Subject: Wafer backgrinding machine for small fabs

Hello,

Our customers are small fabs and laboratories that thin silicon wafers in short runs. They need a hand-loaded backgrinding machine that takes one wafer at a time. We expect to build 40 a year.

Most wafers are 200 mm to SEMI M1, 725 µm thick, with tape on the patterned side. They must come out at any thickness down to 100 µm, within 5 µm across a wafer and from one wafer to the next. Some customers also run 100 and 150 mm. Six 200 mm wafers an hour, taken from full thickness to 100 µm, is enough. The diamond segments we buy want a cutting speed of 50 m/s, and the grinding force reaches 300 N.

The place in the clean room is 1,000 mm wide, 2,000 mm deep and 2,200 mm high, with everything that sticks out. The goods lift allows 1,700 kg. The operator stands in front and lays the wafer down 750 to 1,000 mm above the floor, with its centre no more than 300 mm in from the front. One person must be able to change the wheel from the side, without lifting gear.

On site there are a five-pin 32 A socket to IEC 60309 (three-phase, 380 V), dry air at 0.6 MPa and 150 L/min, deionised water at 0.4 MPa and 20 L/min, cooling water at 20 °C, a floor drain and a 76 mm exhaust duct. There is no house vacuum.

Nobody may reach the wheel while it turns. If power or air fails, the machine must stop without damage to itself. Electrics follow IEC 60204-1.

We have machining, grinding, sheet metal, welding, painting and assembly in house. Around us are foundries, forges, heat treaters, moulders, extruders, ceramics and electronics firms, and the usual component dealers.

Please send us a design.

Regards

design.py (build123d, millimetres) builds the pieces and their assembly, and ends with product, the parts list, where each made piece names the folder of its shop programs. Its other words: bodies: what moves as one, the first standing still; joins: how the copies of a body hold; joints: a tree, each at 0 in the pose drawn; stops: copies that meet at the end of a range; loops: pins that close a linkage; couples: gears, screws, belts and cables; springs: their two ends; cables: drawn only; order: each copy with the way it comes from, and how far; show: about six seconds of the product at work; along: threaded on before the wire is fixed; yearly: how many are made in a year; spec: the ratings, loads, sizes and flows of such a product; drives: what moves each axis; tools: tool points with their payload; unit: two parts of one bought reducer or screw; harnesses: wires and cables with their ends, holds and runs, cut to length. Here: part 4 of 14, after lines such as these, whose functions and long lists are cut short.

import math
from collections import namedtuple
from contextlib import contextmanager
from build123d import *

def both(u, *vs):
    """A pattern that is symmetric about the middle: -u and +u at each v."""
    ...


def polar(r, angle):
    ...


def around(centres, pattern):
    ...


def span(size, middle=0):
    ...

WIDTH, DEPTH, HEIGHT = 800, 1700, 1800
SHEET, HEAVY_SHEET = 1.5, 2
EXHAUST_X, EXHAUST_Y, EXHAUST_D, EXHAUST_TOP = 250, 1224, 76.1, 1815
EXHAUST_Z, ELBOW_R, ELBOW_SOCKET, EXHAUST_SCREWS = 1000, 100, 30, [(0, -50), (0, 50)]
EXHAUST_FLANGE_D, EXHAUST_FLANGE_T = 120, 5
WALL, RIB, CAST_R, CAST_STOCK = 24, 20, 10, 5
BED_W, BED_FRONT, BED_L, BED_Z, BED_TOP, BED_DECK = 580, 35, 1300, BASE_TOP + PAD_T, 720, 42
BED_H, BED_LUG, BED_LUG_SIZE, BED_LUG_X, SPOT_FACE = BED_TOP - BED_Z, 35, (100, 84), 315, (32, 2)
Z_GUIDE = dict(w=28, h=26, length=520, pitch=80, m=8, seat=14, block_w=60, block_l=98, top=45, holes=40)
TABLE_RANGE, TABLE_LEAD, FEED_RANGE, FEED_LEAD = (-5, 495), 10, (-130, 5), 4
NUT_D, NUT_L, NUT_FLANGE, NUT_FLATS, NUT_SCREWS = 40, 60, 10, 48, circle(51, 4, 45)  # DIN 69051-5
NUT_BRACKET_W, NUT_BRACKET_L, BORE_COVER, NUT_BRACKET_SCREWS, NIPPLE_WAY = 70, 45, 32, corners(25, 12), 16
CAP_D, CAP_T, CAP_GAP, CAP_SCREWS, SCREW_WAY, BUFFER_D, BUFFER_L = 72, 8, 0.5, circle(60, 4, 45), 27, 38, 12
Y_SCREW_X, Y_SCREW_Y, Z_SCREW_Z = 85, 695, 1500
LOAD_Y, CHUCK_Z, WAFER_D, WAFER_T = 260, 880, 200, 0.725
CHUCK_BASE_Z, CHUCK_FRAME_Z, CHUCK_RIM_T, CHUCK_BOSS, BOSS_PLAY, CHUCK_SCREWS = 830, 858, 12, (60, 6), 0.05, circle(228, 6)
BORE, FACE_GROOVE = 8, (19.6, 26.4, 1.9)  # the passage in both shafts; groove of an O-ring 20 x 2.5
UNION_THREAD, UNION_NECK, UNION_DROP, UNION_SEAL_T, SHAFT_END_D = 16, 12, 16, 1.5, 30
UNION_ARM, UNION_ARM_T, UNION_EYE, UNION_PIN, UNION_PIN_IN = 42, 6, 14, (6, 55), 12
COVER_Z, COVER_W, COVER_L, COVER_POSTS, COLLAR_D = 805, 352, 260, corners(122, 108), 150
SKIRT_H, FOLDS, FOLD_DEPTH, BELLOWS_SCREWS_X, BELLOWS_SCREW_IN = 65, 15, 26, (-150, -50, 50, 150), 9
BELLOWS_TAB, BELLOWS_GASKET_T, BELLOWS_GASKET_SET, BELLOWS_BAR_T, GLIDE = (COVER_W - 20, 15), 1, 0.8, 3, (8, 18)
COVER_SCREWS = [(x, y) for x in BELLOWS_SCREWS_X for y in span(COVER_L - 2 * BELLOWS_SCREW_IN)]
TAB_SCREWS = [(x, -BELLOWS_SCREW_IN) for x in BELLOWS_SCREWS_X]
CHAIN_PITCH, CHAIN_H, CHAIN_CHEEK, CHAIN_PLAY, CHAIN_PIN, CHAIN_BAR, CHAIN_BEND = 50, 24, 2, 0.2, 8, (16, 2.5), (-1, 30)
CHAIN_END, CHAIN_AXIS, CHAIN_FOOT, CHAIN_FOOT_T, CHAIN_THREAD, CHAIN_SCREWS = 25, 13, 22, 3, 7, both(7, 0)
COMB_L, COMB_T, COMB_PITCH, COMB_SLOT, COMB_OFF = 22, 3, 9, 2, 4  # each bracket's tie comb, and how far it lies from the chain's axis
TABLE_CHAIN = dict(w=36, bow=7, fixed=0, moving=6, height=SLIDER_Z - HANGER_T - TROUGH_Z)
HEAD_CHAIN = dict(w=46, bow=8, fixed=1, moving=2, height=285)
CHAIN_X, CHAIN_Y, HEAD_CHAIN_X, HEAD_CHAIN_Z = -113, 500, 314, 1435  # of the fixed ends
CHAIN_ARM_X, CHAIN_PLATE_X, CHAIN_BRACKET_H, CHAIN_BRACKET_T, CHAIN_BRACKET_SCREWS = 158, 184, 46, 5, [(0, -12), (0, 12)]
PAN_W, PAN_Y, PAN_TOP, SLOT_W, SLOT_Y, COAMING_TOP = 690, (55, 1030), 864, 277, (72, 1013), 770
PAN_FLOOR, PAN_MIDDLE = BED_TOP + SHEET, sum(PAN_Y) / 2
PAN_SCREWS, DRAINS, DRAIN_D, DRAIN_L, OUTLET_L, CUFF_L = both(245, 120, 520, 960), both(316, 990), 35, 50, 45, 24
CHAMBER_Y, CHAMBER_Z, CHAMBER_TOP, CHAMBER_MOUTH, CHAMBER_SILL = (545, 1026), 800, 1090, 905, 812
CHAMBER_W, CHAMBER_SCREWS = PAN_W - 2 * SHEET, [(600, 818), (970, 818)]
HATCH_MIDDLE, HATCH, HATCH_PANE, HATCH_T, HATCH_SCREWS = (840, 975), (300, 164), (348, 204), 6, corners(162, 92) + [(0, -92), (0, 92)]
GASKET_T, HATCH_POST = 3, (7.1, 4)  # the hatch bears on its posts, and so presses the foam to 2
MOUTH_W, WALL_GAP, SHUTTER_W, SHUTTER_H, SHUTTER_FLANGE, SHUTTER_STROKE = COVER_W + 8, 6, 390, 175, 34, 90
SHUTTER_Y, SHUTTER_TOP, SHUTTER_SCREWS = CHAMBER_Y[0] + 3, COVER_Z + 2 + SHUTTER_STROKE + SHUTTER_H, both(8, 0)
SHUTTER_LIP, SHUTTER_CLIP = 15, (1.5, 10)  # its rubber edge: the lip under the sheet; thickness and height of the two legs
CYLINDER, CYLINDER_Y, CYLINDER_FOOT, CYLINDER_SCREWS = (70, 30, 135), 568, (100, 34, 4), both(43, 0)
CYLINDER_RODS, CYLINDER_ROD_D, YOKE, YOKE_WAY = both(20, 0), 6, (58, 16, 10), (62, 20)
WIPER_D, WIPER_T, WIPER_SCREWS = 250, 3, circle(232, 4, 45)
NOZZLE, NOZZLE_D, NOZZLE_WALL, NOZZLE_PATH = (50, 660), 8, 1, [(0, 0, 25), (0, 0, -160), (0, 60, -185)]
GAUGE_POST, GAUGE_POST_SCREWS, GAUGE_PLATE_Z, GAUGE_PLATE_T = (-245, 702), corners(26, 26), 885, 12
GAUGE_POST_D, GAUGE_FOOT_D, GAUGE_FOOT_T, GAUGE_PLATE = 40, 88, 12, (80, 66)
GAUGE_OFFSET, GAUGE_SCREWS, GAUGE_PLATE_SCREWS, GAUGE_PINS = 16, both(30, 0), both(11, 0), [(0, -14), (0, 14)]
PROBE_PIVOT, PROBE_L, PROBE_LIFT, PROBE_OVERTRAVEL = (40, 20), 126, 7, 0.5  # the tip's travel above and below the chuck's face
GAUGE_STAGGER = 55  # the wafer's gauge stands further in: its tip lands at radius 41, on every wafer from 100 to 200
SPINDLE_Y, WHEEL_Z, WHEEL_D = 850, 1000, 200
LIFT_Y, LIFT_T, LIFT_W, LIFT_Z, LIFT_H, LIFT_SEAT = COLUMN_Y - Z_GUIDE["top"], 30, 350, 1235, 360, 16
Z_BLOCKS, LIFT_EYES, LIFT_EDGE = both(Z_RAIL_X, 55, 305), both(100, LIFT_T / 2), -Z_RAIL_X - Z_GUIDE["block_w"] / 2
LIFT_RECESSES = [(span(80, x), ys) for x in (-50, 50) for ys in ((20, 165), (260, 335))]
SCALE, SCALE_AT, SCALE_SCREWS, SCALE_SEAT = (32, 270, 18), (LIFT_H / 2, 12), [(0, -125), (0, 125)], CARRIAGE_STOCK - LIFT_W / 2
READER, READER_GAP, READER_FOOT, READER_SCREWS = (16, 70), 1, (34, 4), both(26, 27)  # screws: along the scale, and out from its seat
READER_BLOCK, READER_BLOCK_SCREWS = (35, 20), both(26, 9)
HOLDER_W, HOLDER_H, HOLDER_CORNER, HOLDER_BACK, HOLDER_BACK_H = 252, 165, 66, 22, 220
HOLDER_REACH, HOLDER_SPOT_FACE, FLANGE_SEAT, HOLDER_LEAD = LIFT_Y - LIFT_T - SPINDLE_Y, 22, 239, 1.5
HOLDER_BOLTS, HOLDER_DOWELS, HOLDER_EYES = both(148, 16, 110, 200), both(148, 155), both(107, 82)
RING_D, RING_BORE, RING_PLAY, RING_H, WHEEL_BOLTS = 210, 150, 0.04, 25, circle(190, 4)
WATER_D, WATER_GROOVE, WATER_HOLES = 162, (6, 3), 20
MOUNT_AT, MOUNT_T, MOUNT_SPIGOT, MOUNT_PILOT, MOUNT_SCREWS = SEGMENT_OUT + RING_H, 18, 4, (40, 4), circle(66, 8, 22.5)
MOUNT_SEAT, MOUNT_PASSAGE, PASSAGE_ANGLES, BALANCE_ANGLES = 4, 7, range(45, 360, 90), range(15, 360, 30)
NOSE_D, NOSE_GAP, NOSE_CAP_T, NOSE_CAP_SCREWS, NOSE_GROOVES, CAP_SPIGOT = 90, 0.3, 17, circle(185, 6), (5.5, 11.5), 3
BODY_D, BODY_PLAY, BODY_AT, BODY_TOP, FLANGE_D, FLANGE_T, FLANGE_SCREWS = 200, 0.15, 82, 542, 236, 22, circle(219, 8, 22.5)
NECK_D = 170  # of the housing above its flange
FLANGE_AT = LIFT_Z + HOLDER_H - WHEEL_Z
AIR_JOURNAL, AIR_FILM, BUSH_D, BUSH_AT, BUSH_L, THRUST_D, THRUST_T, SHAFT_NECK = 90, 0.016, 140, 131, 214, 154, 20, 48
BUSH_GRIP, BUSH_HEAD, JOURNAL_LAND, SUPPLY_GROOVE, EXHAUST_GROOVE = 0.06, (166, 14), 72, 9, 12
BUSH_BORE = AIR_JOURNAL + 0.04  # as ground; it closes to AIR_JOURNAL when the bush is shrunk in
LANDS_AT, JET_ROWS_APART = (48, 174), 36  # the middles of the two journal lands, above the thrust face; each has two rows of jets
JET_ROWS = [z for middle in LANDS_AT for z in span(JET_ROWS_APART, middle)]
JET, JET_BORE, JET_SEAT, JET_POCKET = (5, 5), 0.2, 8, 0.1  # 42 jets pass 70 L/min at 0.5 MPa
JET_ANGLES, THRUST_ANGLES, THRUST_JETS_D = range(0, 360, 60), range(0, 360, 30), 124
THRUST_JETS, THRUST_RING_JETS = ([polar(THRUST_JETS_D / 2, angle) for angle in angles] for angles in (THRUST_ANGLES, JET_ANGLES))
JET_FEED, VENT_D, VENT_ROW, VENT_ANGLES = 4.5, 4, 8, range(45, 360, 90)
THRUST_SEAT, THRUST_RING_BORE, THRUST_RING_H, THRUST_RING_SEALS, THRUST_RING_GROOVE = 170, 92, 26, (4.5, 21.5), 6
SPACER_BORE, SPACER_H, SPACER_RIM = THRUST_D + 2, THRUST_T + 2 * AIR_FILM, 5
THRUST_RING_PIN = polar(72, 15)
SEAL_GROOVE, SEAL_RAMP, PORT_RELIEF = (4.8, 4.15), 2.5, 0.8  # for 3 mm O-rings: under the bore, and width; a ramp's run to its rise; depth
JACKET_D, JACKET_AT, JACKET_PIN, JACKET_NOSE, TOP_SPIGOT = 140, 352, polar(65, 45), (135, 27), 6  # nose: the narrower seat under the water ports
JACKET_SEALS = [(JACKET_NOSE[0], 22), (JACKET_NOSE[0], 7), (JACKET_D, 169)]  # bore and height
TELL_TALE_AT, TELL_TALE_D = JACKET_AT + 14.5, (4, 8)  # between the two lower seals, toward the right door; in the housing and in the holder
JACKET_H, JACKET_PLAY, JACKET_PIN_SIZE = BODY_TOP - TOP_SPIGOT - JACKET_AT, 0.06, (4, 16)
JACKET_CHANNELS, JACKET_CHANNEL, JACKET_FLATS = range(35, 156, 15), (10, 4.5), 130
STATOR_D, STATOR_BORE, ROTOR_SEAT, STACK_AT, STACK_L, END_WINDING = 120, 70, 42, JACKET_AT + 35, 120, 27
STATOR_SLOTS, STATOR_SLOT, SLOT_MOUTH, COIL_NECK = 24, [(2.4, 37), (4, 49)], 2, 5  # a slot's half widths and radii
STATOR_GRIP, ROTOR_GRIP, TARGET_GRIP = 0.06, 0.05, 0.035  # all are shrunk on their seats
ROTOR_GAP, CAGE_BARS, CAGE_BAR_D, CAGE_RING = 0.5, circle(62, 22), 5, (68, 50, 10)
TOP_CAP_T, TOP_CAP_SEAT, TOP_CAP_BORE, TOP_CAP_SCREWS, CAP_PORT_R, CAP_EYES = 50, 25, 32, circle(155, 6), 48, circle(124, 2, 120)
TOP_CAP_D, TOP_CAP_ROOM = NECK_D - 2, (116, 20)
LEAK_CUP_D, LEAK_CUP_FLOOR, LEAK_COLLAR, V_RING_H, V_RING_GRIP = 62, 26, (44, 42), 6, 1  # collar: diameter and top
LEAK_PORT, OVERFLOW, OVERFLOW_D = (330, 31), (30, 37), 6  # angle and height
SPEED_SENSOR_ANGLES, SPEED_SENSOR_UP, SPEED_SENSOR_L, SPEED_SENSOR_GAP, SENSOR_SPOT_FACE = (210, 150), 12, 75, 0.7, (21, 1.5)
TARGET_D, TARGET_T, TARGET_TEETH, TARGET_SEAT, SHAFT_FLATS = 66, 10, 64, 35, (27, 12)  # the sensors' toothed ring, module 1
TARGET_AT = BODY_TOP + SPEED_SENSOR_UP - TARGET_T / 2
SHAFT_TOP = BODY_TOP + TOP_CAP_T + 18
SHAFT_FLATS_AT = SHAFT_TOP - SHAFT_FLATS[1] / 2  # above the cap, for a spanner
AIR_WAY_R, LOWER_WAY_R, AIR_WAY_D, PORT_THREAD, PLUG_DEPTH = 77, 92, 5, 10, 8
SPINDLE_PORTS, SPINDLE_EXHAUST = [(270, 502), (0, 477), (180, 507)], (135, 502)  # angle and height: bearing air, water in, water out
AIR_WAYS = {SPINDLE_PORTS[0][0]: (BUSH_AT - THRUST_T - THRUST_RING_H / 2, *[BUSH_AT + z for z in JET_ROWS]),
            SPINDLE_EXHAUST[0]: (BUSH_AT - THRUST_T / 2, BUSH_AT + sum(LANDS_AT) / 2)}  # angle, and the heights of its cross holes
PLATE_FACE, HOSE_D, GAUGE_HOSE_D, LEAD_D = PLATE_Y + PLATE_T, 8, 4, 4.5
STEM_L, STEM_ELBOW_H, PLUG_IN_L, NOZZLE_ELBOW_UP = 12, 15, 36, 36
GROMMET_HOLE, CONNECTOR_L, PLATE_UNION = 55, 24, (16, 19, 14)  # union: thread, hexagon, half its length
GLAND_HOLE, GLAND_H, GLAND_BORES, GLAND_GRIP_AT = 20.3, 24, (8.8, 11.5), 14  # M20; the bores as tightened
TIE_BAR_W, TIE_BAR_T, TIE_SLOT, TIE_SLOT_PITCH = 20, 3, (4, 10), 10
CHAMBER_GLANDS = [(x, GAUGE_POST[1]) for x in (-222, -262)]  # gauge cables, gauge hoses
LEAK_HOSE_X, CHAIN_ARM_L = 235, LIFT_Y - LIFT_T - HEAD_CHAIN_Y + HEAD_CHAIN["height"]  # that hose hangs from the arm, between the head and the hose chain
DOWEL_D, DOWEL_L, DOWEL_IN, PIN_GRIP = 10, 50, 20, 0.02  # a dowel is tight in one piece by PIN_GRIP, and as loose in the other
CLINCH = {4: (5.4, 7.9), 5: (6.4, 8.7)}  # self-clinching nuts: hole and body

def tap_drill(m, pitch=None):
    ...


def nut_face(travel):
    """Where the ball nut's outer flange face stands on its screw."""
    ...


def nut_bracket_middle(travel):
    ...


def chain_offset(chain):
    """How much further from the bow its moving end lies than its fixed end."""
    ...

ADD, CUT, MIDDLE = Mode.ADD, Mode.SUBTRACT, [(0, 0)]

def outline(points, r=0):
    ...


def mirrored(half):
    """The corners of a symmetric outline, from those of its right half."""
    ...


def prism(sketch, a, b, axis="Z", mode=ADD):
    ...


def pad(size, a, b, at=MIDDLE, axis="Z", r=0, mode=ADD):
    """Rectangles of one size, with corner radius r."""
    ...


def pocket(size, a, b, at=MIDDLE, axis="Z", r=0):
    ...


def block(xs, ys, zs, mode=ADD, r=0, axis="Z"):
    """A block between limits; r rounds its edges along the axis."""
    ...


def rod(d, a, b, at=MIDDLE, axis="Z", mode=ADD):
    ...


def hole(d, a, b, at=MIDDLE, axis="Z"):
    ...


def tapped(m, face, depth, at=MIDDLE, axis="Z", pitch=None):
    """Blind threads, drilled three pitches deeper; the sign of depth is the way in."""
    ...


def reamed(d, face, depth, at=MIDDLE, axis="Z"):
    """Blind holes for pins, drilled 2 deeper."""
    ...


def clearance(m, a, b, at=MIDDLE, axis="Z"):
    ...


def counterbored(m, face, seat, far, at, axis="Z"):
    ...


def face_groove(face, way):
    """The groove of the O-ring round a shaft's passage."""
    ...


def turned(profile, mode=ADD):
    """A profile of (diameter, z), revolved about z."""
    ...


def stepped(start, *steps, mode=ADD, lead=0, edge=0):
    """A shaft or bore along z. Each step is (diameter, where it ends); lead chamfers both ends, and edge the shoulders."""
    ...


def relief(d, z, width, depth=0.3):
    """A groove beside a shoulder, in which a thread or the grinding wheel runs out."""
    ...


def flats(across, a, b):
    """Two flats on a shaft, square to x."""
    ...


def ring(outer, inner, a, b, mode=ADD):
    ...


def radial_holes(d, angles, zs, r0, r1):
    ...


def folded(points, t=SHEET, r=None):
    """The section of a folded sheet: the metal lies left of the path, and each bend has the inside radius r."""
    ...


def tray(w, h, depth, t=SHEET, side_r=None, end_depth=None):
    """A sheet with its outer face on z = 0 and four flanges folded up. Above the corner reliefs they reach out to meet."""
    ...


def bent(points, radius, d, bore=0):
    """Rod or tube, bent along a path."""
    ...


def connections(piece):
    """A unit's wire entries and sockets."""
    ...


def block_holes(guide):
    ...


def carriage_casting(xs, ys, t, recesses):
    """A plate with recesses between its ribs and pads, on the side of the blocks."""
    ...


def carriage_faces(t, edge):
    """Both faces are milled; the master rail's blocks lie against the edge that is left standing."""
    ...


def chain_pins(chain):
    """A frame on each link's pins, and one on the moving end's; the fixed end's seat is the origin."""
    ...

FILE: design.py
def chain_cheeks(chain, ys, z, pins=(), eyes=()):
    """Two side plates. At a joint they are halved: the inner half carries a pin, and the outer half has the eye for it."""
    outside = chain["w"] / 2
    parting, inside = outside - CHAIN_CHEEK, outside - 2 * CHAIN_CHEEK - CHAIN_PLAY
    for side in (-1, 1):
        block((side * inside, side * outside), ys, span(CHAIN_H, z))
        rod(CHAIN_H, side * inside, side * outside, [(y, z) for y in (*pins, *eyes)], "X")
        for y in pins:
            hole(CHAIN_H + 10 * CHAIN_PLAY, side * (parting - CHAIN_PLAY), side * outside, [(y, z)], "X")
            rod(CHAIN_PIN - CHAIN_PLAY, side * inside, side * outside, [(y, z)], "X")
        for y in eyes:
            hole(CHAIN_H + 10 * CHAIN_PLAY, side * inside, side * parting, [(y, z)], "X")
            hole(CHAIN_PIN, side * parting, side * outside, [(y, z)], "X")


def chain_link(chain):
    """Origin: between its pins; it curls toward +z. The stops that set the bow's radius lie between the cheeks"""
    length, t = CHAIN_BAR
    with BuildPart() as part:
        pad((length, t), *span(chain["w"]), [(CHAIN_PITCH / 2, z) for z in span(CHAIN_H - t)], "X")
        chain_cheeks(chain, (0, CHAIN_PITCH), 0, pins=[0], eyes=[CHAIN_PITCH])
    return part.part


def chain_comb(chain, seat, face):
    """The teeth to which the lines are tied, behind a bracket; they lie on its face."""
    back, root = face + math.copysign(COMB_T, seat - face), -CHAIN_FOOT / 2
    block(span(chain["w"]), (root - COMB_T, root), (seat, face))
    block(span(chain["w"]), (root - COMB_L, root), (back, face))
    count = (chain["w"] - 4) // COMB_PITCH
    pocket((COMB_SLOT, COMB_L - COMB_T), back, face, [(COMB_PITCH * (k - count / 2), root - (COMB_L + COMB_T) / 2) for k in range(1, count)])


def chain_end_axis(chain):
    return chain_pins(chain)[-1].position.Z - chain["height"]


def chain_foot(chain):
    """The bracket at the fixed end. Origin: on its seat, between its screws."""
    with BuildPart() as part:
        pad((chain["w"], CHAIN_FOOT), 0, CHAIN_FOOT_T)
        chain_cheeks(chain, (-CHAIN_FOOT / 2, CHAIN_END), CHAIN_AXIS, eyes=[CHAIN_END])
        clearance(5, 0, CHAIN_FOOT_T, CHAIN_SCREWS)
        chain_comb(chain, 0, CHAIN_AXIS - COMB_OFF)
    return part.part


def chain_end(chain):
    """The bracket at the moving end. Origin: on its seat, between its screws."""
    axis = chain_end_axis(chain)
    with BuildPart() as part:
        pad((chain["w"], CHAIN_FOOT), axis + CHAIN_H / 2 - CHAIN_BAR[1], 0)
        chain_cheeks(chain, (-CHAIN_FOOT / 2, CHAIN_END), axis, pins=[CHAIN_END])
        hole(5, axis, 0, CHAIN_SCREWS)
        chain_comb(chain, 0, axis + COMB_OFF)
    return part.part


def make_table_chain_foot():
    return chain_foot(TABLE_CHAIN)


def make_table_chain_link():
    return chain_link(TABLE_CHAIN)


def make_table_chain_end():
    return chain_end(TABLE_CHAIN)


def make_head_chain_foot():
    return chain_foot(HEAD_CHAIN)


def make_head_chain_link():
    return chain_link(HEAD_CHAIN)


def make_head_chain_end():
    return chain_end(HEAD_CHAIN)


def make_chain_plate():
    """It holds a head chain's fixed end. Origin: on the column, between its screws."""
    reach = HEAD_CHAIN_X - CHAIN_PLATE_X
    with BuildPart() as part:
        block((-12, reach + HEAD_CHAIN["w"] / 2), span(CHAIN_BRACKET_H), (0, CHAIN_BRACKET_T), r=4)
        clearance(6, 0, CHAIN_BRACKET_T, CHAIN_BRACKET_SCREWS)
        hole(5, 0, CHAIN_BRACKET_T, around([(reach, 0)], CHAIN_SCREWS))
    return part.part


def make_chain_arm():
    """It carries a head chain's moving end. Origin: on the lift plate, between its screws."""
    reach, height = HEAD_CHAIN_X - CHAIN_ARM_X, CHAIN_ARM_L
    with BuildPart() as part:
        prism(folded([(-12, 0), (30, 0), (30, height), (reach + HEAD_CHAIN["w"] / 2, height)], CHAIN_BRACKET_T), *span(CHAIN_BRACKET_H), "Y")
        clearance(6, 0, CHAIN_BRACKET_T, CHAIN_BRACKET_SCREWS)
        clearance(5, height, height + CHAIN_BRACKET_T, around([(reach, 0)], CHAIN_SCREWS))
        pocket(TIE_SLOT, height, height + CHAIN_BRACKET_T, [(x, 0) for x in span(TIE_SLOT_PITCH, LEAK_HOSE_X - CHAIN_ARM_X)], r=1)
    return part.part


# ---------------------------------------------------------------- Pan, covers, gauges and chamber
def make_pan():
    """Its corners are welded tight."""
    middle = [(0, -PAN_MIDDLE)]
    with BuildPart() as part:
        tray(PAN_W, PAN_Y[1] - PAN_Y[0], PAN_TOP - BED_TOP)
        block(span(SLOT_W), [y - PAN_MIDDLE for y in SLOT_Y], (0, SHEET), CUT)
        hole(DRAIN_D - 2 * SHEET, 0, SHEET, around(middle, DRAINS))
        clearance(6, 0, SHEET, around(middle, PAN_SCREWS + around([GAUGE_POST], GAUGE_POST_SCREWS)))
        clearance(5, *span(PAN_W), around([(-PAN_MIDDLE, -BED_TOP)], CHAMBER_SCREWS), "X")
    return part.part


def make_coaming():
    with BuildPart() as part:
        block(span(SHEET), (0, SLOT_Y[1] - SLOT_Y[0]), (0, COAMING_TOP - PAN_FLOOR))
    return part.part


def make_bellows_anchor():
    """Origin: the foot of the face that the bellows bears on."""
    height = COVER_Z - PAN_FLOOR
    with BuildPart() as part:
        prism(folded([(0, 0), (0, height), (-15, height)], HEAVY_SHEET), *span(COVER_W), "X")
        hole(CLINCH[4][0], height - HEAVY_SHEET, height, TAB_SCREWS)
    return part.part


def make_drain_stub():
    with BuildPart() as part:
        ring(DRAIN_D, DRAIN_D - 2 * SHEET, -DRAIN_L, 0)
    return part.part


def make_table_cover():
    with BuildPart() as part:
        tray(COVER_W, COVER_L, SKIRT_H, HEAVY_SHEET, end_depth=FOLD_DEPTH - 3)
        hole(COLLAR_D - 2 * HEAVY_SHEET, 0, HEAVY_SHEET)
        clearance(6, 0, HEAVY_SHEET, COVER_POSTS)
        hole(CLINCH[4][0], 0, HEAVY_SHEET, COVER_SCREWS)
    return part.part


def make_cover_collar():
    with BuildPart() as part:
        ring(COLLAR_D, COLLAR_D - 2 * HEAVY_SHEET, 0, CHUCK_BASE_Z - COVER_Z - 4)
    return part.part


def way_bellows(length):
    """Pleated in an inverted U along +y, with a frame and a tab at each end. Origin: middle of the top front edge."""
    frame = 1.5
    step = (length - 2 * frame) / (2 * FOLDS)
    cloth = 0.5 * math.hypot(step, FOLD_DEPTH) / step  # its thickness, seen in the plane of a fold

    def arch(inset, band):
        x = COVER_W / 2 - inset
        half = [(x - band, -inset - band), (x - band, -SKIRT_H), (x, -SKIRT_H), (x, -inset)]
        return outline(mirrored(half))

    with BuildPart() as part:
        loft([Pos(0, frame + k * step, 0) * (Plane.XZ * arch(k % 2 * (FOLD_DEPTH - cloth), cloth)) for k in range(2 * FOLDS + 1)], ruled=True)
        for end, way in ((0, 1), (length, -1)):
            prism(arch(0, FOLD_DEPTH), end, end + way * frame, "Y")
            block(span(BELLOWS_TAB[0]), (end, end + way * frame), (0, BELLOWS_GASKET_SET))
            block(span(BELLOWS_TAB[0]), (end + way * frame, end - way * BELLOWS_TAB[1]), (BELLOWS_GASKET_SET, BELLOWS_GASKET_SET + frame))
            clearance(4, 0, BELLOWS_GASKET_SET + frame, [(x, end + way * y) for x, y in TAB_SCREWS])
    return part.part


def bellows_strip(t):
    with BuildPart() as part:
        block(span(BELLOWS_TAB[0]), (-BELLOWS_TAB[1], 0), (0, t), r=2)
        clearance(4, 0, t, TAB_SCREWS)
    return part.part


def make_bellows_gasket():
    """It seals a bellows' tab over the whole slot. The bellows' legs hang outside the coamings, and drip into the pan."""
    return bellows_strip(BELLOWS_GASKET_T)


def make_bellows_bar():
    return bellows_strip(BELLOWS_BAR_T)


def make_glide_strip():
    """The stiffeners of the bellows' folds ride on it. Origin: on the coaming's edge."""
    (w, h), top, ys = GLIDE, COVER_Z - FOLD_DEPTH - COAMING_TOP - 0.2, (3, SLOT_Y[1] - SLOT_Y[0] - 3)
    with BuildPart() as part:
        block(span(w), ys, (top - h, top), r=2, axis="Y")
        block(span(SHEET - 0.1), ys, (top - h, 0), CUT)
    return part.part


def make_front_bellows():
    return way_bellows(LOAD_Y - COVER_L / 2 - SLOT_Y[0])


def make_rear_bellows():
    return way_bellows(SLOT_Y[1] - LOAD_Y - COVER_L / 2)


def make_gauge_post():
    height = GAUGE_PLATE_Z - PAN_FLOOR
    with BuildPart() as part:
        stepped(0, (GAUGE_FOOT_D, GAUGE_FOOT_T), (GAUGE_POST_D, height), lead=0.5, edge=1)
        clearance(6, 0, GAUGE_FOOT_T, GAUGE_POST_SCREWS)
        tapped(6, height, -13, GAUGE_PLATE_SCREWS)
        reamed(JACKET_PIN_SIZE[0] - PIN_GRIP, height, -JACKET_PIN_SIZE[1] / 2, GAUGE_PINS)
    return part.part


def gauge_places():
    """The wafer's gauge, then the reference gauge."""
    return [(GAUGE_STAGGER, GAUGE_OFFSET), (0, -GAUGE_OFFSET)]


def make_gauge_plate():
    with BuildPart() as part:
        pad((GAUGE_PLATE[0] + GAUGE_STAGGER, GAUGE_PLATE[1]), 0, GAUGE_PLATE_T, [(GAUGE_STAGGER / 2, 0)], r=4)
        counterbored(6, GAUGE_PLATE_T, 5, 0, GAUGE_PLATE_SCREWS)
        hole(4, 0, GAUGE_PLATE_T, around(gauge_places(), GAUGE_SCREWS))
        hole(JACKET_PIN_SIZE[0] + PIN_GRIP, 0, GAUGE_PLATE_T, GAUGE_PINS)
    return part.part


def make_gauge_head():
    with BuildPart() as part:
        block((-40, 48), span(30), (0, 40), r=3)
        block((PROBE_PIVOT[0] - 5.5, 48), span(8.2), span(16, PROBE_PIVOT[1]), CUT)
        hole(4.06, *span(20.2), [PROBE_PIVOT], "Y")
        counterbored(4, 40, 4, 0, GAUGE_SCREWS)
        connections("Gauge head")
    return part.part


def make_gauge_probe():
    """Origin: its pivot."""
    tip = CHUCK_Z + PROBE_LIFT - GAUGE_PLATE_Z - GAUGE_PLATE_T - PROBE_PIVOT[1]
    with BuildPart() as part:
        rod(4, *span(20), axis="Y")
        rod(9, *span(8), axis="Y")
        rod(6, 0, PROBE_L + 4, axis="X")
        rod(4, tip + 5, 0, [(PROBE_L, 0)])
        with Locations((PROBE_L, 0, tip)):
            Cone(0.4, 2, 5, align=(Align.CENTER, Align.CENTER, Align.MIN))
    return part.part


def make_chamber():
    """Roof and both sides. Origin: on top, on the spindle's axis."""
    x, bottom, side = CHAMBER_W / 2, CHAMBER_Z - CHAMBER_TOP, [(-SPINDLE_Y, -CHAMBER_TOP)]
    hatch = around(side, [HATCH_MIDDLE])
    with BuildPart() as part:
        prism(folded([(x, bottom), (x, 0), (-x, 0), (-x, bottom)], HEAVY_SHEET), *[y - SPINDLE_Y for y in CHAMBER_Y], "Y")
        hole(BODY_D + 8, -HEAVY_SHEET, 0)
        hole(CLINCH[4][0], -HEAVY_SHEET, 0, WIPER_SCREWS + around([(0, CYLINDER_Y - SPINDLE_Y)], CYLINDER_SCREWS))
        pocket(YOKE_WAY, -HEAVY_SHEET, 0, [(0, CYLINDER_Y - SPINDLE_Y)], r=3)
        hole(NOZZLE_D, -HEAVY_SHEET, 0, [(NOZZLE[0], NOZZLE[1] - SPINDLE_Y)])
        hole(GLAND_HOLE, -HEAVY_SHEET, 0, around([(0, -SPINDLE_Y)], CHAMBER_GLANDS))
        pocket(HATCH, -x, x, hatch, "X", r=15)
        hole(HATCH_POST[0], -x, x, around(hatch, HATCH_SCREWS), "X")
        hole(CLINCH[5][0], -x, x, around(side, CHAMBER_SCREWS), "X")
    return part.part


def chamber_wall(bottom):
    """Origin: middle of the top edge."""
    block(span(CHAMBER_W), (0, HEAVY_SHEET), (bottom - CHAMBER_TOP, 0), r=2 * HEAVY_SHEET, axis="Y")


def make_chamber_front():
    """Its legs stand in the pan beside the bellows; water passes under them to the drains."""
    with BuildPart() as part:
        chamber_wall(PAN_FLOOR + WALL_GAP)
        block(span(MOUTH_W), (0, HEAVY_SHEET), (-CHAMBER_TOP, CHAMBER_MOUTH - CHAMBER_TOP), CUT, r=5, axis="Y")
    return part.part


def make_chamber_rear():
    with BuildPart() as part:
        chamber_wall(CHAMBER_SILL)
        hole(EXHAUST_D - 2 * SHEET, 0, HEAVY_SHEET, [(EXHAUST_X, EXHAUST_Z - CHAMBER_TOP)], "Y")
    return part.part


def make_shutter():
    """It comes down behind the chuck, its rubber edge to 2 over the bellows, and shuts the chamber's mouth. Origin: middle of the top front edge."""
    with BuildPart() as part:
        prism(folded([(SHUTTER_FLANGE, 0), (0, 0), (0, SHUTTER_LIP - SHUTTER_H)], HEAVY_SHEET), *span(SHUTTER_W), "X")
        clearance(5, -HEAVY_SHEET, 0, around([(0, CYLINDER_Y - SHUTTER_Y)], SHUTTER_SCREWS))
    return part.part


def make_shutter_edge():
    """Its soft lip folds over on a finger; the sheet itself stops 17 above the bellows. Origin: the middle of the sheet's lower edge."""
    leg, h = SHUTTER_CLIP
    with BuildPart() as part:
        prism(outline(mirrored([(1, -SHUTTER_LIP), (HEAVY_SHEET / 2 + leg, -2), (HEAVY_SHEET / 2 + leg, h)]), 0.5), *span(SHUTTER_W), "X")
        pocket((SHUTTER_W, HEAVY_SHEET), 0, h)
    return part.part


def make_shutter_cylinder():
    """It stands on the chamber's roof."""
    with BuildPart() as part:
        for w, d, h in (CYLINDER_FOOT, CYLINDER):
            pad((w, d), 0, h, r=4)
        hole(CYLINDER_ROD_D + 0.06, 0, CYLINDER[2] - 10, CYLINDER_RODS)
        clearance(4, 0, CYLINDER_FOOT[2], CYLINDER_SCREWS)
        connections("Shutter cylinder")
    return part.part


def make_shutter_rod():
    """Both piston rods and their yoke. Origin: under the yoke."""
    with BuildPart() as part:
        pad(YOKE[:2], 0, YOKE[2], r=3)
        rod(CYLINDER_ROD_D, 0, CHAMBER_TOP + CYLINDER[2] - 10 - SHUTTER_TOP, CYLINDER_RODS)
        hole(5, 0, YOKE[2], SHUTTER_SCREWS)
    return part.part


def wiper_ring(bore):
    with BuildPart() as part:
        ring(WIPER_D, bore, 0, WIPER_T)
        clearance(4, 0, WIPER_T, WIPER_SCREWS)
    return part.part


def make_wiper():
    return wiper_ring(BODY_D - BODY_PLAY)


def make_wiper_clamp():
    return wiper_ring(BODY_D + 12)


def make_hatch():
    with BuildPart() as part:
        pad(HATCH_PANE, 0, HATCH_T, r=12)
        clearance(4, 0, HATCH_T, HATCH_SCREWS)
    return part.part


def make_hatch_gasket():
    with BuildPart() as part:
        pad(HATCH_PANE, 0, GASKET_T, r=12)
        pocket(HATCH, 0, GASKET_T, r=15)
        hole(HATCH_POST[0], 0, GASKET_T, HATCH_SCREWS)
    return part.part


def make_nozzle():
    """Origin: where it passes through the chamber's roof."""
    with BuildPart() as part:
        bent(NOZZLE_PATH, 3 * NOZZLE_D, NOZZLE_D, NOZZLE_D - 2 * NOZZLE_WALL)
    return part.part


def exhaust_tube(length):
    with BuildPart() as part:
        ring(EXHAUST_D, EXHAUST_D - 2 * SHEET, 0, length)
    return part.part


def make_exhaust_stub():
    return exhaust_tube(EXHAUST_Y - ELBOW_R - 10 - CHAMBER_Y[1] - HEAVY_SHEET)


def make_exhaust_pipe():
    return exhaust_tube(EXHAUST_TOP - EXHAUST_Z - ELBOW_R - 10)


def make_exhaust_elbow():
    """Origin: where the axes of its two sockets cross."""
    leg = ELBOW_R + 10 + ELBOW_SOCKET
    with BuildPart() as part:
        bent([(0, -leg, 0), (0, 0, 0), (0, 0, leg)], ELBOW_R, EXHAUST_D + 9, EXHAUST_D)
    return part.part


def make_exhaust_flange():
    with BuildPart() as part:
        ring(EXHAUST_FLANGE_D, EXHAUST_D + 0.2, -EXHAUST_FLANGE_T, 0)
        hole(5, -EXHAUST_FLANGE_T, 0, EXHAUST_SCREWS)
    return part.part


# ---------------------------------------------------------------- Head and spindle
def lift_nut_screws():
    return around([(0, Z_SCREW_Z + nut_bracket_middle(FEED_RANGE) - LIFT_Z)], NUT_BRACKET_SCREWS)


def lift_nipple_way():
    return [(0, Z_SCREW_Z + nut_face(FEED_RANGE) - NUT_FLANGE / 2 - LIFT_Z)]


def lift_plate_casting():
    with BuildPart() as part:
        carriage_casting(span(LIFT_W), (0, LIFT_H), LIFT_T, LIFT_RECESSES)
    return part.part


def make_lift_plate():
    """Origin: middle of the lower edge of its back; y is up."""
    with BuildPart() as part:
        add(lift_plate_casting())
        carriage_faces(LIFT_T, LIFT_EDGE)
        counterbored(8, LIFT_T, LIFT_SEAT, 0, around(Z_BLOCKS, block_holes(Z_GUIDE)) + lift_nut_screws())
        hole(12, 0, LIFT_T, HOLDER_BOLTS)
        hole(DOWEL_D - PIN_GRIP, 0, LIFT_T, HOLDER_DOWELS)
        hole(NIPPLE_WAY, 0, LIFT_T, lift_nipple_way())
        tapped(6, LIFT_T, -14, around(both(CHAIN_ARM_X, HEAD_CHAIN_Z + chain_offset(HEAD_CHAIN) - LIFT_Z), CHAIN_BRACKET_SCREWS))
        tapped(10, LIFT_H, -18, LIFT_EYES, "Y")  # for eye bolts
        split(bisect_by=Plane.YZ.offset(SCALE_SEAT))
        tapped(6, SCALE_SEAT, 16, around([SCALE_AT], [(y, 0) for _, y in SCALE_SCREWS]), "X")
    return part.part


def make_feed_scale():
    """Origin: the middle of its seat. Its slot, which two lips seal, opens toward -x."""
    w, length, t = SCALE
    with BuildPart() as part:
        pad((w, length), 0, t, r=2)
        block((-w / 2, 0), span(length - 44), span(5, t / 2), CUT)
        counterbored(6, t, t - 6, 0, SCALE_SCREWS)
    return part.part


def make_scale_reader():
    """It stands on z = 0, with y out from the scale's seat. Its blade carries the optics inside the scale."""
    (h, length), (foot_w, foot_t), t = READER, READER_FOOT, SCALE[2]
    with BuildPart() as part:
        block(span(length), (0, foot_w), (0, foot_t), r=3)
        block(span(length), (0, t), (0, h), r=3)
        pad((length / 2, 3), h, h + SCALE[0] / 2 - READER_GAP, [(0, t / 2)], r=1)
        clearance(4, 0, foot_t, READER_SCREWS)
    return part.part


def make_reader_block():
    """Origin: on the column, with y out from the scale's seat."""
    w, h = READER_BLOCK
    with BuildPart() as part:
        block(span(READER[1]), (0, w), (0, h))
        counterbored(5, h, h - 6, 0, READER_BLOCK_SCREWS)
        tapped(4, h, -10, READER_SCREWS)
    return part.part


def holder_casting():
    """A sleeve with a cored bore on a back plate."""
    half, face = HOLDER_W / 2, HOLDER_REACH - HOLDER_BACK - SPOT_FACE[1]
    with BuildPart() as part:
        prism(outline(mirrored([(half - HOLDER_CORNER, -half), (half, HOLDER_CORNER - half), (half, HOLDER_REACH)]), CAST_R), -CAST_STOCK, HOLDER_H + CAST_STOCK)
        block(span(LIFT_W), (face, HOLDER_REACH + CAST_STOCK), (-CAST_STOCK, HOLDER_BACK_H), r=CAST_R, axis="Y")
        fillet([edge for edge in part.edges(Select.NEW) if edge.center().Z > 0], CAST_R)
        hole(BODY_D - 2 * CAST_STOCK, -CAST_STOCK, HOLDER_H + CAST_STOCK)
    return part.part


def make_holder():
    """Origin: the spindle's axis, on the underside."""
    face = HOLDER_REACH - HOLDER_BACK
    with BuildPart() as part:
        add(holder_casting())
        block(span(WIDTH), (-HOLDER_W, HOLDER_REACH), (0, HEIGHT), Mode.INTERSECT)
        stepped(0, (BODY_D, HOLDER_H), (FLANGE_SEAT, HOLDER_BACK_H), mode=CUT)
        turned([(0, HOLDER_H - HOLDER_LEAD), (BODY_D, HOLDER_H - HOLDER_LEAD), (BODY_D + 2 * HOLDER_LEAD, HOLDER_H), (0, HOLDER_H)], CUT)
        clearance(12, face, HOLDER_REACH, HOLDER_BOLTS, "Y")
        hole(HOLDER_SPOT_FACE, face - SPOT_FACE[1], face, HOLDER_BOLTS, "Y")
        hole(DOWEL_D + PIN_GRIP, face - SPOT_FACE[1], HOLDER_REACH, HOLDER_DOWELS, "Y")
        tapped(8, HOLDER_H, -20, FLANGE_SCREWS)
        hole(TELL_TALE_D[1], 0, HOLDER_W / 2, [(0, WHEEL_Z + TELL_TALE_AT - LIFT_Z)], "X")
        tapped(10, HOLDER_H + CAST_STOCK, -18, HOLDER_EYES)  # for eye bolts
    return part.part

def spindle_housing_bore():
    """Diameter and end of the thrust bearing's seat, the bush's seat, the shoulder and the jacket's two seats."""
    steps = [(THRUST_SEAT, BUSH_AT + AIR_FILM + BUSH_HEAD[1]), (BUSH_D, BUSH_AT + BUSH_L + 2), (STATOR_D + 6, JACKET_AT),
             (JACKET_NOSE[0], JACKET_AT + JACKET_NOSE[1]), (JACKET_D, BODY_TOP)]
    return [(d, z - BODY_AT) for d, z in steps]


def seal_ramp(d, z, rise, way=1):
    """From z on the bore widens by a slope of 22 degrees, up which an O-ring slides unhurt."""
    end = z + way * SEAL_RAMP * rise
    turned([(0, z), (d, z), (d + 2 * rise, end), (0, end)], CUT)


def port_relief(d, z, width):
    """A shallow groove with ramps. A cross hole ends in its floor, out of reach of an O-ring that is pushed past."""
    (a, b), ramp = span(width, z), SEAL_RAMP * PORT_RELIEF
    turned([(0, a - ramp), (d, a - ramp), (d + 2 * PORT_RELIEF, a), (d + 2 * PORT_RELIEF, b), (d, b + ramp), (0, b + ramp)], CUT)


def make_spindle_housing():
    """Origin: its lower face. Air runs down one hole in the wall to the journals, and spent air up another; beside the thrust bearing both lie further out.
    The jacket's two lower O-rings pass the water ports with 1.9 to spare, and what gets by the first leaves through the tell-tale hole."""
    top, flange, outside, neck = BODY_TOP - BODY_AT, FLANGE_AT - BODY_AT, BODY_D / 2, NECK_D / 2
    with BuildPart() as part:
        stepped(0, (BODY_D - BODY_PLAY, flange), (FLANGE_D, flange + FLANGE_T), (NECK_D, top), lead=1, edge=1)
        stepped(0, *spindle_housing_bore(), mode=CUT)
        seal_ramp(THRUST_SEAT, SEAL_RAMP * PORT_RELIEF, PORT_RELIEF, -1)
        seal_ramp(*spindle_housing_bore()[3], (JACKET_D - JACKET_NOSE[0]) / 2)
        seal_ramp(JACKET_D, top - SEAL_RAMP, 1)
        port_relief(THRUST_SEAT, AIR_WAYS[SPINDLE_PORTS[0][0]][0] - BODY_AT, AIR_WAY_D + 1)
        port_relief(JACKET_NOSE[0], TELL_TALE_AT - BODY_AT, TELL_TALE_D[0] + 1)
        radial_holes(TELL_TALE_D[0], [0], [TELL_TALE_AT - BODY_AT], 0, outside)
        clearance(8, flange, flange + FLANGE_T, FLANGE_SCREWS)
        tapped(5, 0, 14, NOSE_CAP_SCREWS)
        tapped(5, top, -12, TOP_CAP_SCREWS)
        for angle, crossings in AIR_WAYS.items():
            zs = [z - BODY_AT for z in crossings]
            for r, face, way in ((AIR_WAY_R, top, -1), (LOWER_WAY_R, 0, 1)):
                hole(AIR_WAY_D, face, zs[1] + way * AIR_WAY_D, [polar(r, angle)])
                hole(6, face, face + way * PLUG_DEPTH, [polar(r, angle)])
            radial_holes(AIR_WAY_D, [angle], zs, 0, outside)
            radial_holes(6, [angle], zs, LOWER_WAY_R - 4, outside)
        for angle, z in (*SPINDLE_PORTS, SPINDLE_EXHAUST):
            radial_holes(PORT_THREAD, [angle], [z - BODY_AT], neck - PLUG_DEPTH, neck)
            radial_holes(tap_drill(PORT_THREAD, 1), [angle], [z - BODY_AT], AIR_WAY_R - 2 if angle in AIR_WAYS else 0, neck)
    return part.part


def make_air_bearing():
    """A bronze bush with two journal lands, and the upper thrust face under its head. A groove feeds each row of jets, and
    the lowest one those of the face. Spent air leaves by the middle groove, by vents through the head, and into the motor's room.
    At 0.5 MPa the bearing holds the rotor with 37 N a micron, against a magnetic pull of 7 at most."""
    d, waist, (head, head_h) = BUSH_D + BUSH_GRIP, BUSH_D - 6, BUSH_HEAD
    middle, relieved, seats = sum(LANDS_AT) / 2, AIR_JOURNAL + 6, AIR_JOURNAL / 2 + JET_SEAT
    (a, b), (c, e) = [span(JOURNAL_LAND, z) for z in LANDS_AT]
    with BuildPart() as part:
        stepped(0, (head, head_h), (d, BUSH_L), lead=0.5, edge=0.5)
        relief(d, head_h, 3)
        stepped(0, (relieved, a), (BUSH_BORE, b), (relieved, c), (BUSH_BORE, e), (relieved, BUSH_L), mode=CUT, lead=0.5)
        for z, width in ((middle, EXHAUST_GROOVE), *[(row, SUPPLY_GROOVE) for row in JET_ROWS]):
            ring(d, waist, *span(width, z), CUT)
        radial_holes(JET[0] + 0.5, THRUST_ANGLES, JET_ROWS[:1], seats, waist / 2)
        radial_holes(JET[0] + 0.5, JET_ANGLES, JET_ROWS[1:], seats, waist / 2)
        radial_holes(JET[0], JET_ANGLES, JET_ROWS, AIR_JOURNAL / 2 - 1, seats)
        radial_holes(VENT_D, VENT_ANGLES, (VENT_ROW, middle), AIR_JOURNAL / 2, head / 2)
        hole(JET_FEED, 0, JET_ROWS[0], THRUST_JETS)
        hole(JET[0], 0, JET_SEAT, THRUST_JETS)
    return part.part


def make_air_jet():
    """Origin: its outlet."""
    with BuildPart() as part:
        stepped(-JET[1], (JET[0] + PIN_GRIP, 0), lead=0.2)
        stepped(-JET[1], (2, -0.5), (JET_BORE, 0), mode=CUT)
    return part.part


def spindle_shaft_steps():
    """Diameter and end of: pilot, nose, thrust disc, journal, neck, rotor seat, shoulder and seat of the toothed ring, tail."""
    nose = MOUNT_AT + MOUNT_T
    steps = [(MOUNT_PILOT[0] - 0.02, nose), (NOSE_D, BUSH_AT - THRUST_T), (THRUST_D, BUSH_AT), (AIR_JOURNAL - 2 * AIR_FILM, BUSH_AT + BUSH_L),
             (SHAFT_NECK, STACK_AT), (ROTOR_SEAT + ROTOR_GRIP, STACK_AT + STACK_L), (ROTOR_SEAT - 2, TARGET_AT),
             (TARGET_SEAT + TARGET_GRIP, TARGET_AT + TARGET_T), (SHAFT_END_D, SHAFT_TOP)]
    return [(d, z - nose) for d, z in steps]


def spindle_shaft_flats():
    return span(SHAFT_FLATS[1], SHAFT_FLATS_AT - MOUNT_AT - MOUNT_T)


def make_spindle_shaft():
    """Its rotor is smaller than its journal, so that both are drawn out downward as one. Origin: the face that the wheel mount bears on."""
    steps = spindle_shaft_steps()
    _, under, disc, *_, top = [z for _, z in steps]
    with BuildPart() as part:
        stepped(0.05 - MOUNT_PILOT[1], *steps, lead=0.5, edge=0.7)
        relief(NOSE_D, under, -3, 0.5)
        relief(AIR_JOURNAL, disc, 3, 0.5)
        hole(BORE, -MOUNT_PILOT[1], top)
        tapped(UNION_THREAD, top, -15, pitch=1.5)
        tapped(6, 0, 14, MOUNT_SCREWS)
        flats(SHAFT_FLATS[0], *spindle_shaft_flats())
    return part.part


def make_thrust_spacer():
    """Of the shaft's steel, and ground to its thrust disc plus both air films, which so stay the same as the spindle warms."""
    rim, waist = THRUST_SEAT - JACKET_PLAY, BUSH_HEAD[0]
    with BuildPart() as part:
        turned([(0, 0), (rim - 1, 0), (rim, 0.5), (rim, SPACER_RIM), (waist, SPACER_RIM + 2.5), (waist, SPACER_H - 0.5), (waist - 1, SPACER_H), (0, SPACER_H)])
        stepped(0, (SPACER_BORE, SPACER_H), mode=CUT, lead=0.5)
        radial_holes(VENT_D, VENT_ANGLES, [THRUST_T / 2], THRUST_D / 2, THRUST_SEAT / 2)
    return part.part


def make_thrust_ring():
    """The lower thrust face, with half as many jets as the upper one, which takes the grinding load. The groove between its two O-rings feeds them.
    At 0.5 MPa, with the load on the wheel's rim, the thinnest film is 13 microns under 400 N, where the edge yields 4, and 6 microns under 1400 N."""
    seal_d, seal_w, middle = THRUST_SEAT - SEAL_GROOVE[0], SEAL_GROOVE[1], THRUST_RING_H / 2
    with BuildPart() as part:
        stepped(0, (THRUST_SEAT - JACKET_PLAY, THRUST_RING_H), lead=0.5)
        stepped(0, (THRUST_RING_BORE, THRUST_RING_H), mode=CUT, lead=0.5)
        for z, width in ((THRUST_RING_SEALS[0], seal_w), (middle, THRUST_RING_GROOVE), (THRUST_RING_SEALS[1], seal_w)):
            ring(THRUST_SEAT, seal_d, *span(width, z), CUT)
        radial_holes(VENT_D, JET_ANGLES, [middle], THRUST_JETS_D / 2, THRUST_SEAT / 2)
        hole(JET_FEED, middle - 3, THRUST_RING_H, THRUST_RING_JETS)
        hole(JET[0], THRUST_RING_H - JET_SEAT, THRUST_RING_H, THRUST_RING_JETS)
        reamed(JACKET_PIN_SIZE[0] - PIN_GRIP, 0, JACKET_PIN_SIZE[1] / 2, [THRUST_RING_PIN])
    return part.part


def make_nose_cap():
    """Its spigot clamps the thrust bearing before its flange meets the housing. Spent air leaves through its narrow, grooved gap and keeps the slurry out."""
    height, bore = NOSE_CAP_T - CAP_SPIGOT - CAP_GAP, NOSE_D + 2 * NOSE_GAP
    with BuildPart() as part:
        stepped(0, (BODY_D - 2, height), (THRUST_SEAT - 0.04, NOSE_CAP_T), lead=1, edge=0.5)
        stepped(0, (bore, NOSE_CAP_T), mode=CUT, lead=0.5)
        for z in NOSE_GROOVES:
            ring(bore + 4, NOSE_D, *span(3, z), CUT)
        counterbored(5, 0, 6, height, NOSE_CAP_SCREWS)
        hole(JACKET_PIN_SIZE[0] + 0.2, NOSE_CAP_T - JACKET_PIN_SIZE[1] / 2 - 1, NOSE_CAP_T, [THRUST_RING_PIN])
    return part.part


def make_water_jacket():
    """Water spreads along one flat, runs both ways round the channels, and gathers along the other flat."""
    width, depth = JACKET_CHANNEL
    with BuildPart() as part:
        stepped(0, (JACKET_NOSE[0] - JACKET_PLAY, JACKET_CHANNELS[0]), (JACKET_D - JACKET_PLAY, JACKET_H), lead=1)
        stepped(0, (STATOR_D - 4, STACK_AT - JACKET_AT), (STATOR_D, JACKET_H), mode=CUT, lead=1)
        for z in JACKET_CHANNELS:
            ring(JACKET_D, JACKET_D - 2 * depth, *span(width, z), CUT)
        flats(JACKET_FLATS, JACKET_CHANNELS[0], JACKET_CHANNELS[-1])
        for d, z in JACKET_SEALS:
            ring(d, d - SEAL_GROOVE[0], *span(SEAL_GROOVE[1], z), CUT)  # for O-rings 130 x 3 and 135 x 3
        reamed(JACKET_PIN_SIZE[0] - PIN_GRIP, JACKET_H, -JACKET_PIN_SIZE[1] / 2, [JACKET_PIN])  # the pin takes the stator's torque
    return part.part


def stator_slots(half):
    with BuildSketch() as slots:
        with PolarLocations(0, STATOR_SLOTS):
            Polygon(*mirrored(half), align=None)
    return slots.sketch


def make_stator():
    """The stack of laminations is drawn as one"""
    with BuildPart() as part:
        ring(STATOR_D + STATOR_GRIP, STATOR_BORE, 0, STACK_L)
        prism(stator_slots([(SLOT_MOUTH / 2, STATOR_BORE / 2 - 1), (SLOT_MOUTH / 2, STATOR_SLOT[0][1]), *STATOR_SLOT]), 0, STACK_L, mode=CUT)
    return part.part


def make_stator_winding():
    """Three phases, four poles: the coil sides in their slots, and the laced end turns."""
    with BuildPart() as part:
        for zs in ((-END_WINDING, -COIL_NECK), (STACK_L + COIL_NECK, STACK_L + END_WINDING)):
            ring(STATOR_D - 8, STATOR_BORE + 3, *zs)
        ends = part.edges().group_by(Axis.Z)
        fillet(ends[0] + ends[-1], 4)
        prism(stator_slots(STATOR_SLOT), -COIL_NECK, STACK_L + COIL_NECK)
    return part.part


def make_rotor():
    """The stack of laminations is drawn as one"""
    with BuildPart() as part:
        ring(STATOR_BORE - 2 * ROTOR_GAP, ROTOR_SEAT, 0, STACK_L)
        hole(CAGE_BAR_D, 0, STACK_L, CAGE_BARS)
    return part.part


def make_rotor_cage():
    """The bars and the two rings that short them."""
    outer, inner, length = CAGE_RING
    with BuildPart() as part:
        rod(CAGE_BAR_D, 0, STACK_L, CAGE_BARS)
        for z in (-length, STACK_L):
            ring(outer, inner, z, z + length)
    return part.part


def make_top_cap():
    """Its spigot centres it in the housing and holds the jacket down. Both speed sensors are screwed right through its wall into the room beneath.
    The cup in its top catches what weeps from the union, and drains sideways; an overflow keeps the water under the collar even if that hose is blocked."""
    rim, (room, room_h), (spot, sunk) = TOP_CAP_D / 2, TOP_CAP_ROOM, SENSOR_SPOT_FACE
    with BuildPart() as part:
        stepped(-TOP_SPIGOT, (JACKET_D - JACKET_PLAY, 0), (TOP_CAP_D, TOP_CAP_T), lead=0.5, edge=0.5)
        stepped(-TOP_SPIGOT, (room, room_h), (TOP_CAP_BORE, TOP_CAP_T), mode=CUT, lead=0.5)
        counterbored(5, TOP_CAP_T, TOP_CAP_SEAT, 0, TOP_CAP_SCREWS)
        hole(LEAK_CUP_D, LEAK_COLLAR[1], TOP_CAP_T)
        ring(LEAK_CUP_D, LEAK_COLLAR[0], LEAK_CUP_FLOOR, TOP_CAP_T, CUT)
        radial_holes(tap_drill(PORT_THREAD, 1), LEAK_PORT[:1], LEAK_PORT[1:], LEAK_CUP_D / 2 - 2, rim)
        radial_holes(PORT_THREAD, LEAK_PORT[:1], LEAK_PORT[1:], rim - PLUG_DEPTH, rim)
        radial_holes(OVERFLOW_D, OVERFLOW[:1], OVERFLOW[1:], LEAK_CUP_D / 2 - 2, rim)
        reamed(UNION_PIN[0] - PIN_GRIP, TOP_CAP_T, -UNION_PIN_IN, [(UNION_ARM, 0)])
        tapped(8, TOP_CAP_T, -16, CAP_EYES)  # for eye bolts, by which the spindle hangs plumb
        hole(JACKET_PIN_SIZE[0] + 0.2, -TOP_SPIGOT, JACKET_PIN_SIZE[1] / 2, [JACKET_PIN])
        for m, pitch, y in ((20, 1.5, -CAP_PORT_R), (PORT_THREAD, 1, CAP_PORT_R)):  # motor cable, exhaust air
            hole(tap_drill(m, pitch), room_h, TOP_CAP_T, [(0, y)])
            hole(m, TOP_CAP_T - 12, TOP_CAP_T, [(0, y)])
        radial_holes(12, SPEED_SENSOR_ANGLES, [SPEED_SENSOR_UP], room / 2 - 2, rim)  # M12 x 1
        radial_holes(spot, SPEED_SENSOR_ANGLES, [SPEED_SENSOR_UP], rim - sunk, rim)
    return part.part


def make_v_ring():
    """It turns with the shaft and flings water into the cap's cup; its lip, on z = 0, shuts the motor's room."""
    d = SHAFT_END_D
    with BuildPart() as part:
        turned([(d - V_RING_GRIP, V_RING_H), (d - V_RING_GRIP, 2.3), (d + 7, 0), (d + 8, 0), (d + 8, 0.6), (d + 3, 2.5), (d + 8, 2.5), (d + 8, V_RING_H)])
    return part.part


def push_in_stem():
    """It ends on z = 0. The collet of the port bites it, which is drawn as a tight fit"""
    stepped(-STEM_L, (HOSE_D, 4 - STEM_L), (HOSE_D + 0.1, -2), (HOSE_D, 0))


def make_stem_elbow():
    with BuildPart() as part:
        push_in_stem()
        rod(15, 0, STEM_ELBOW_H + 9)
        rod(14, 0, CONNECTOR_L, [(0, STEM_ELBOW_H)], "X")
        hole(6, -STEM_L, STEM_ELBOW_H + 4)
        hole(5, 0, CONNECTOR_L, [(0, STEM_ELBOW_H)], "X")
        hole(HOSE_D, 10, CONNECTOR_L, [(0, STEM_ELBOW_H)], "X")
    return part.part


def make_leak_fitting():
    with BuildPart() as part:
        add(through_fitting(PORT_THREAD, 16, 6, CONNECTOR_L, HOSE_D - 1.5))
        hole(HOSE_D, 10, CONNECTOR_L)
    return part.part


def make_speed_sensor():
    """Its barrel is threaded M12 x 1 from end to end. Origin: its face."""
    with BuildPart() as part:
        stepped(0, (12, SPEED_SENSOR_L), lead=0.5)
    return part.part


def make_target_ring():
    """It is smaller than the stator's bore, and stays on the shaft when that is drawn. Its flanks are drawn straight"""
    tip = TARGET_D / 2
    with BuildPart() as part:
        ring(TARGET_D, TARGET_SEAT, 0, TARGET_T)
        with BuildSketch():
            with PolarLocations(0, TARGET_TEETH):
                Polygon(*mirrored([(0.4, tip - 2.25), (1.2, tip)]), align=None)
        extrude(amount=TARGET_T, mode=CUT)
    return part.part


def make_wheel_mount():
    """Origin: the face that the wheel bears on. Four passages lead the water outward; the other threads in the rim take balancing screws."""
    floor, rim = MOUNT_T - MOUNT_PILOT[1], RING_D / 2
    with BuildPart() as part:
        stepped(-MOUNT_SPIGOT, (RING_BORE - RING_PLAY, 0), (RING_D, MOUNT_T), lead=0.5, edge=0.5)
        stepped(MOUNT_PASSAGE - 4, (BORE, floor), (MOUNT_PILOT[0], MOUNT_T), mode=CUT)
        face_groove(floor, -1)
        radial_holes(tap_drill(6), PASSAGE_ANGLES, [MOUNT_PASSAGE], 2.5, rim)
        radial_holes(tap_drill(6), BALANCE_ANGLES, [MOUNT_PASSAGE], rim - PLUG_DEPTH - 3, rim)
        radial_holes(6, BALANCE_ANGLES, [MOUNT_PASSAGE], rim - PLUG_DEPTH, rim)
        hole(4, 0, MOUNT_PASSAGE, [polar(WATER_D / 2, angle) for angle in PASSAGE_ANGLES])
        counterbored(6, -MOUNT_SPIGOT, MOUNT_SEAT, MOUNT_T, MOUNT_SCREWS)
        clearance(8, 0, MOUNT_T, WHEEL_BOLTS)
    return part.part
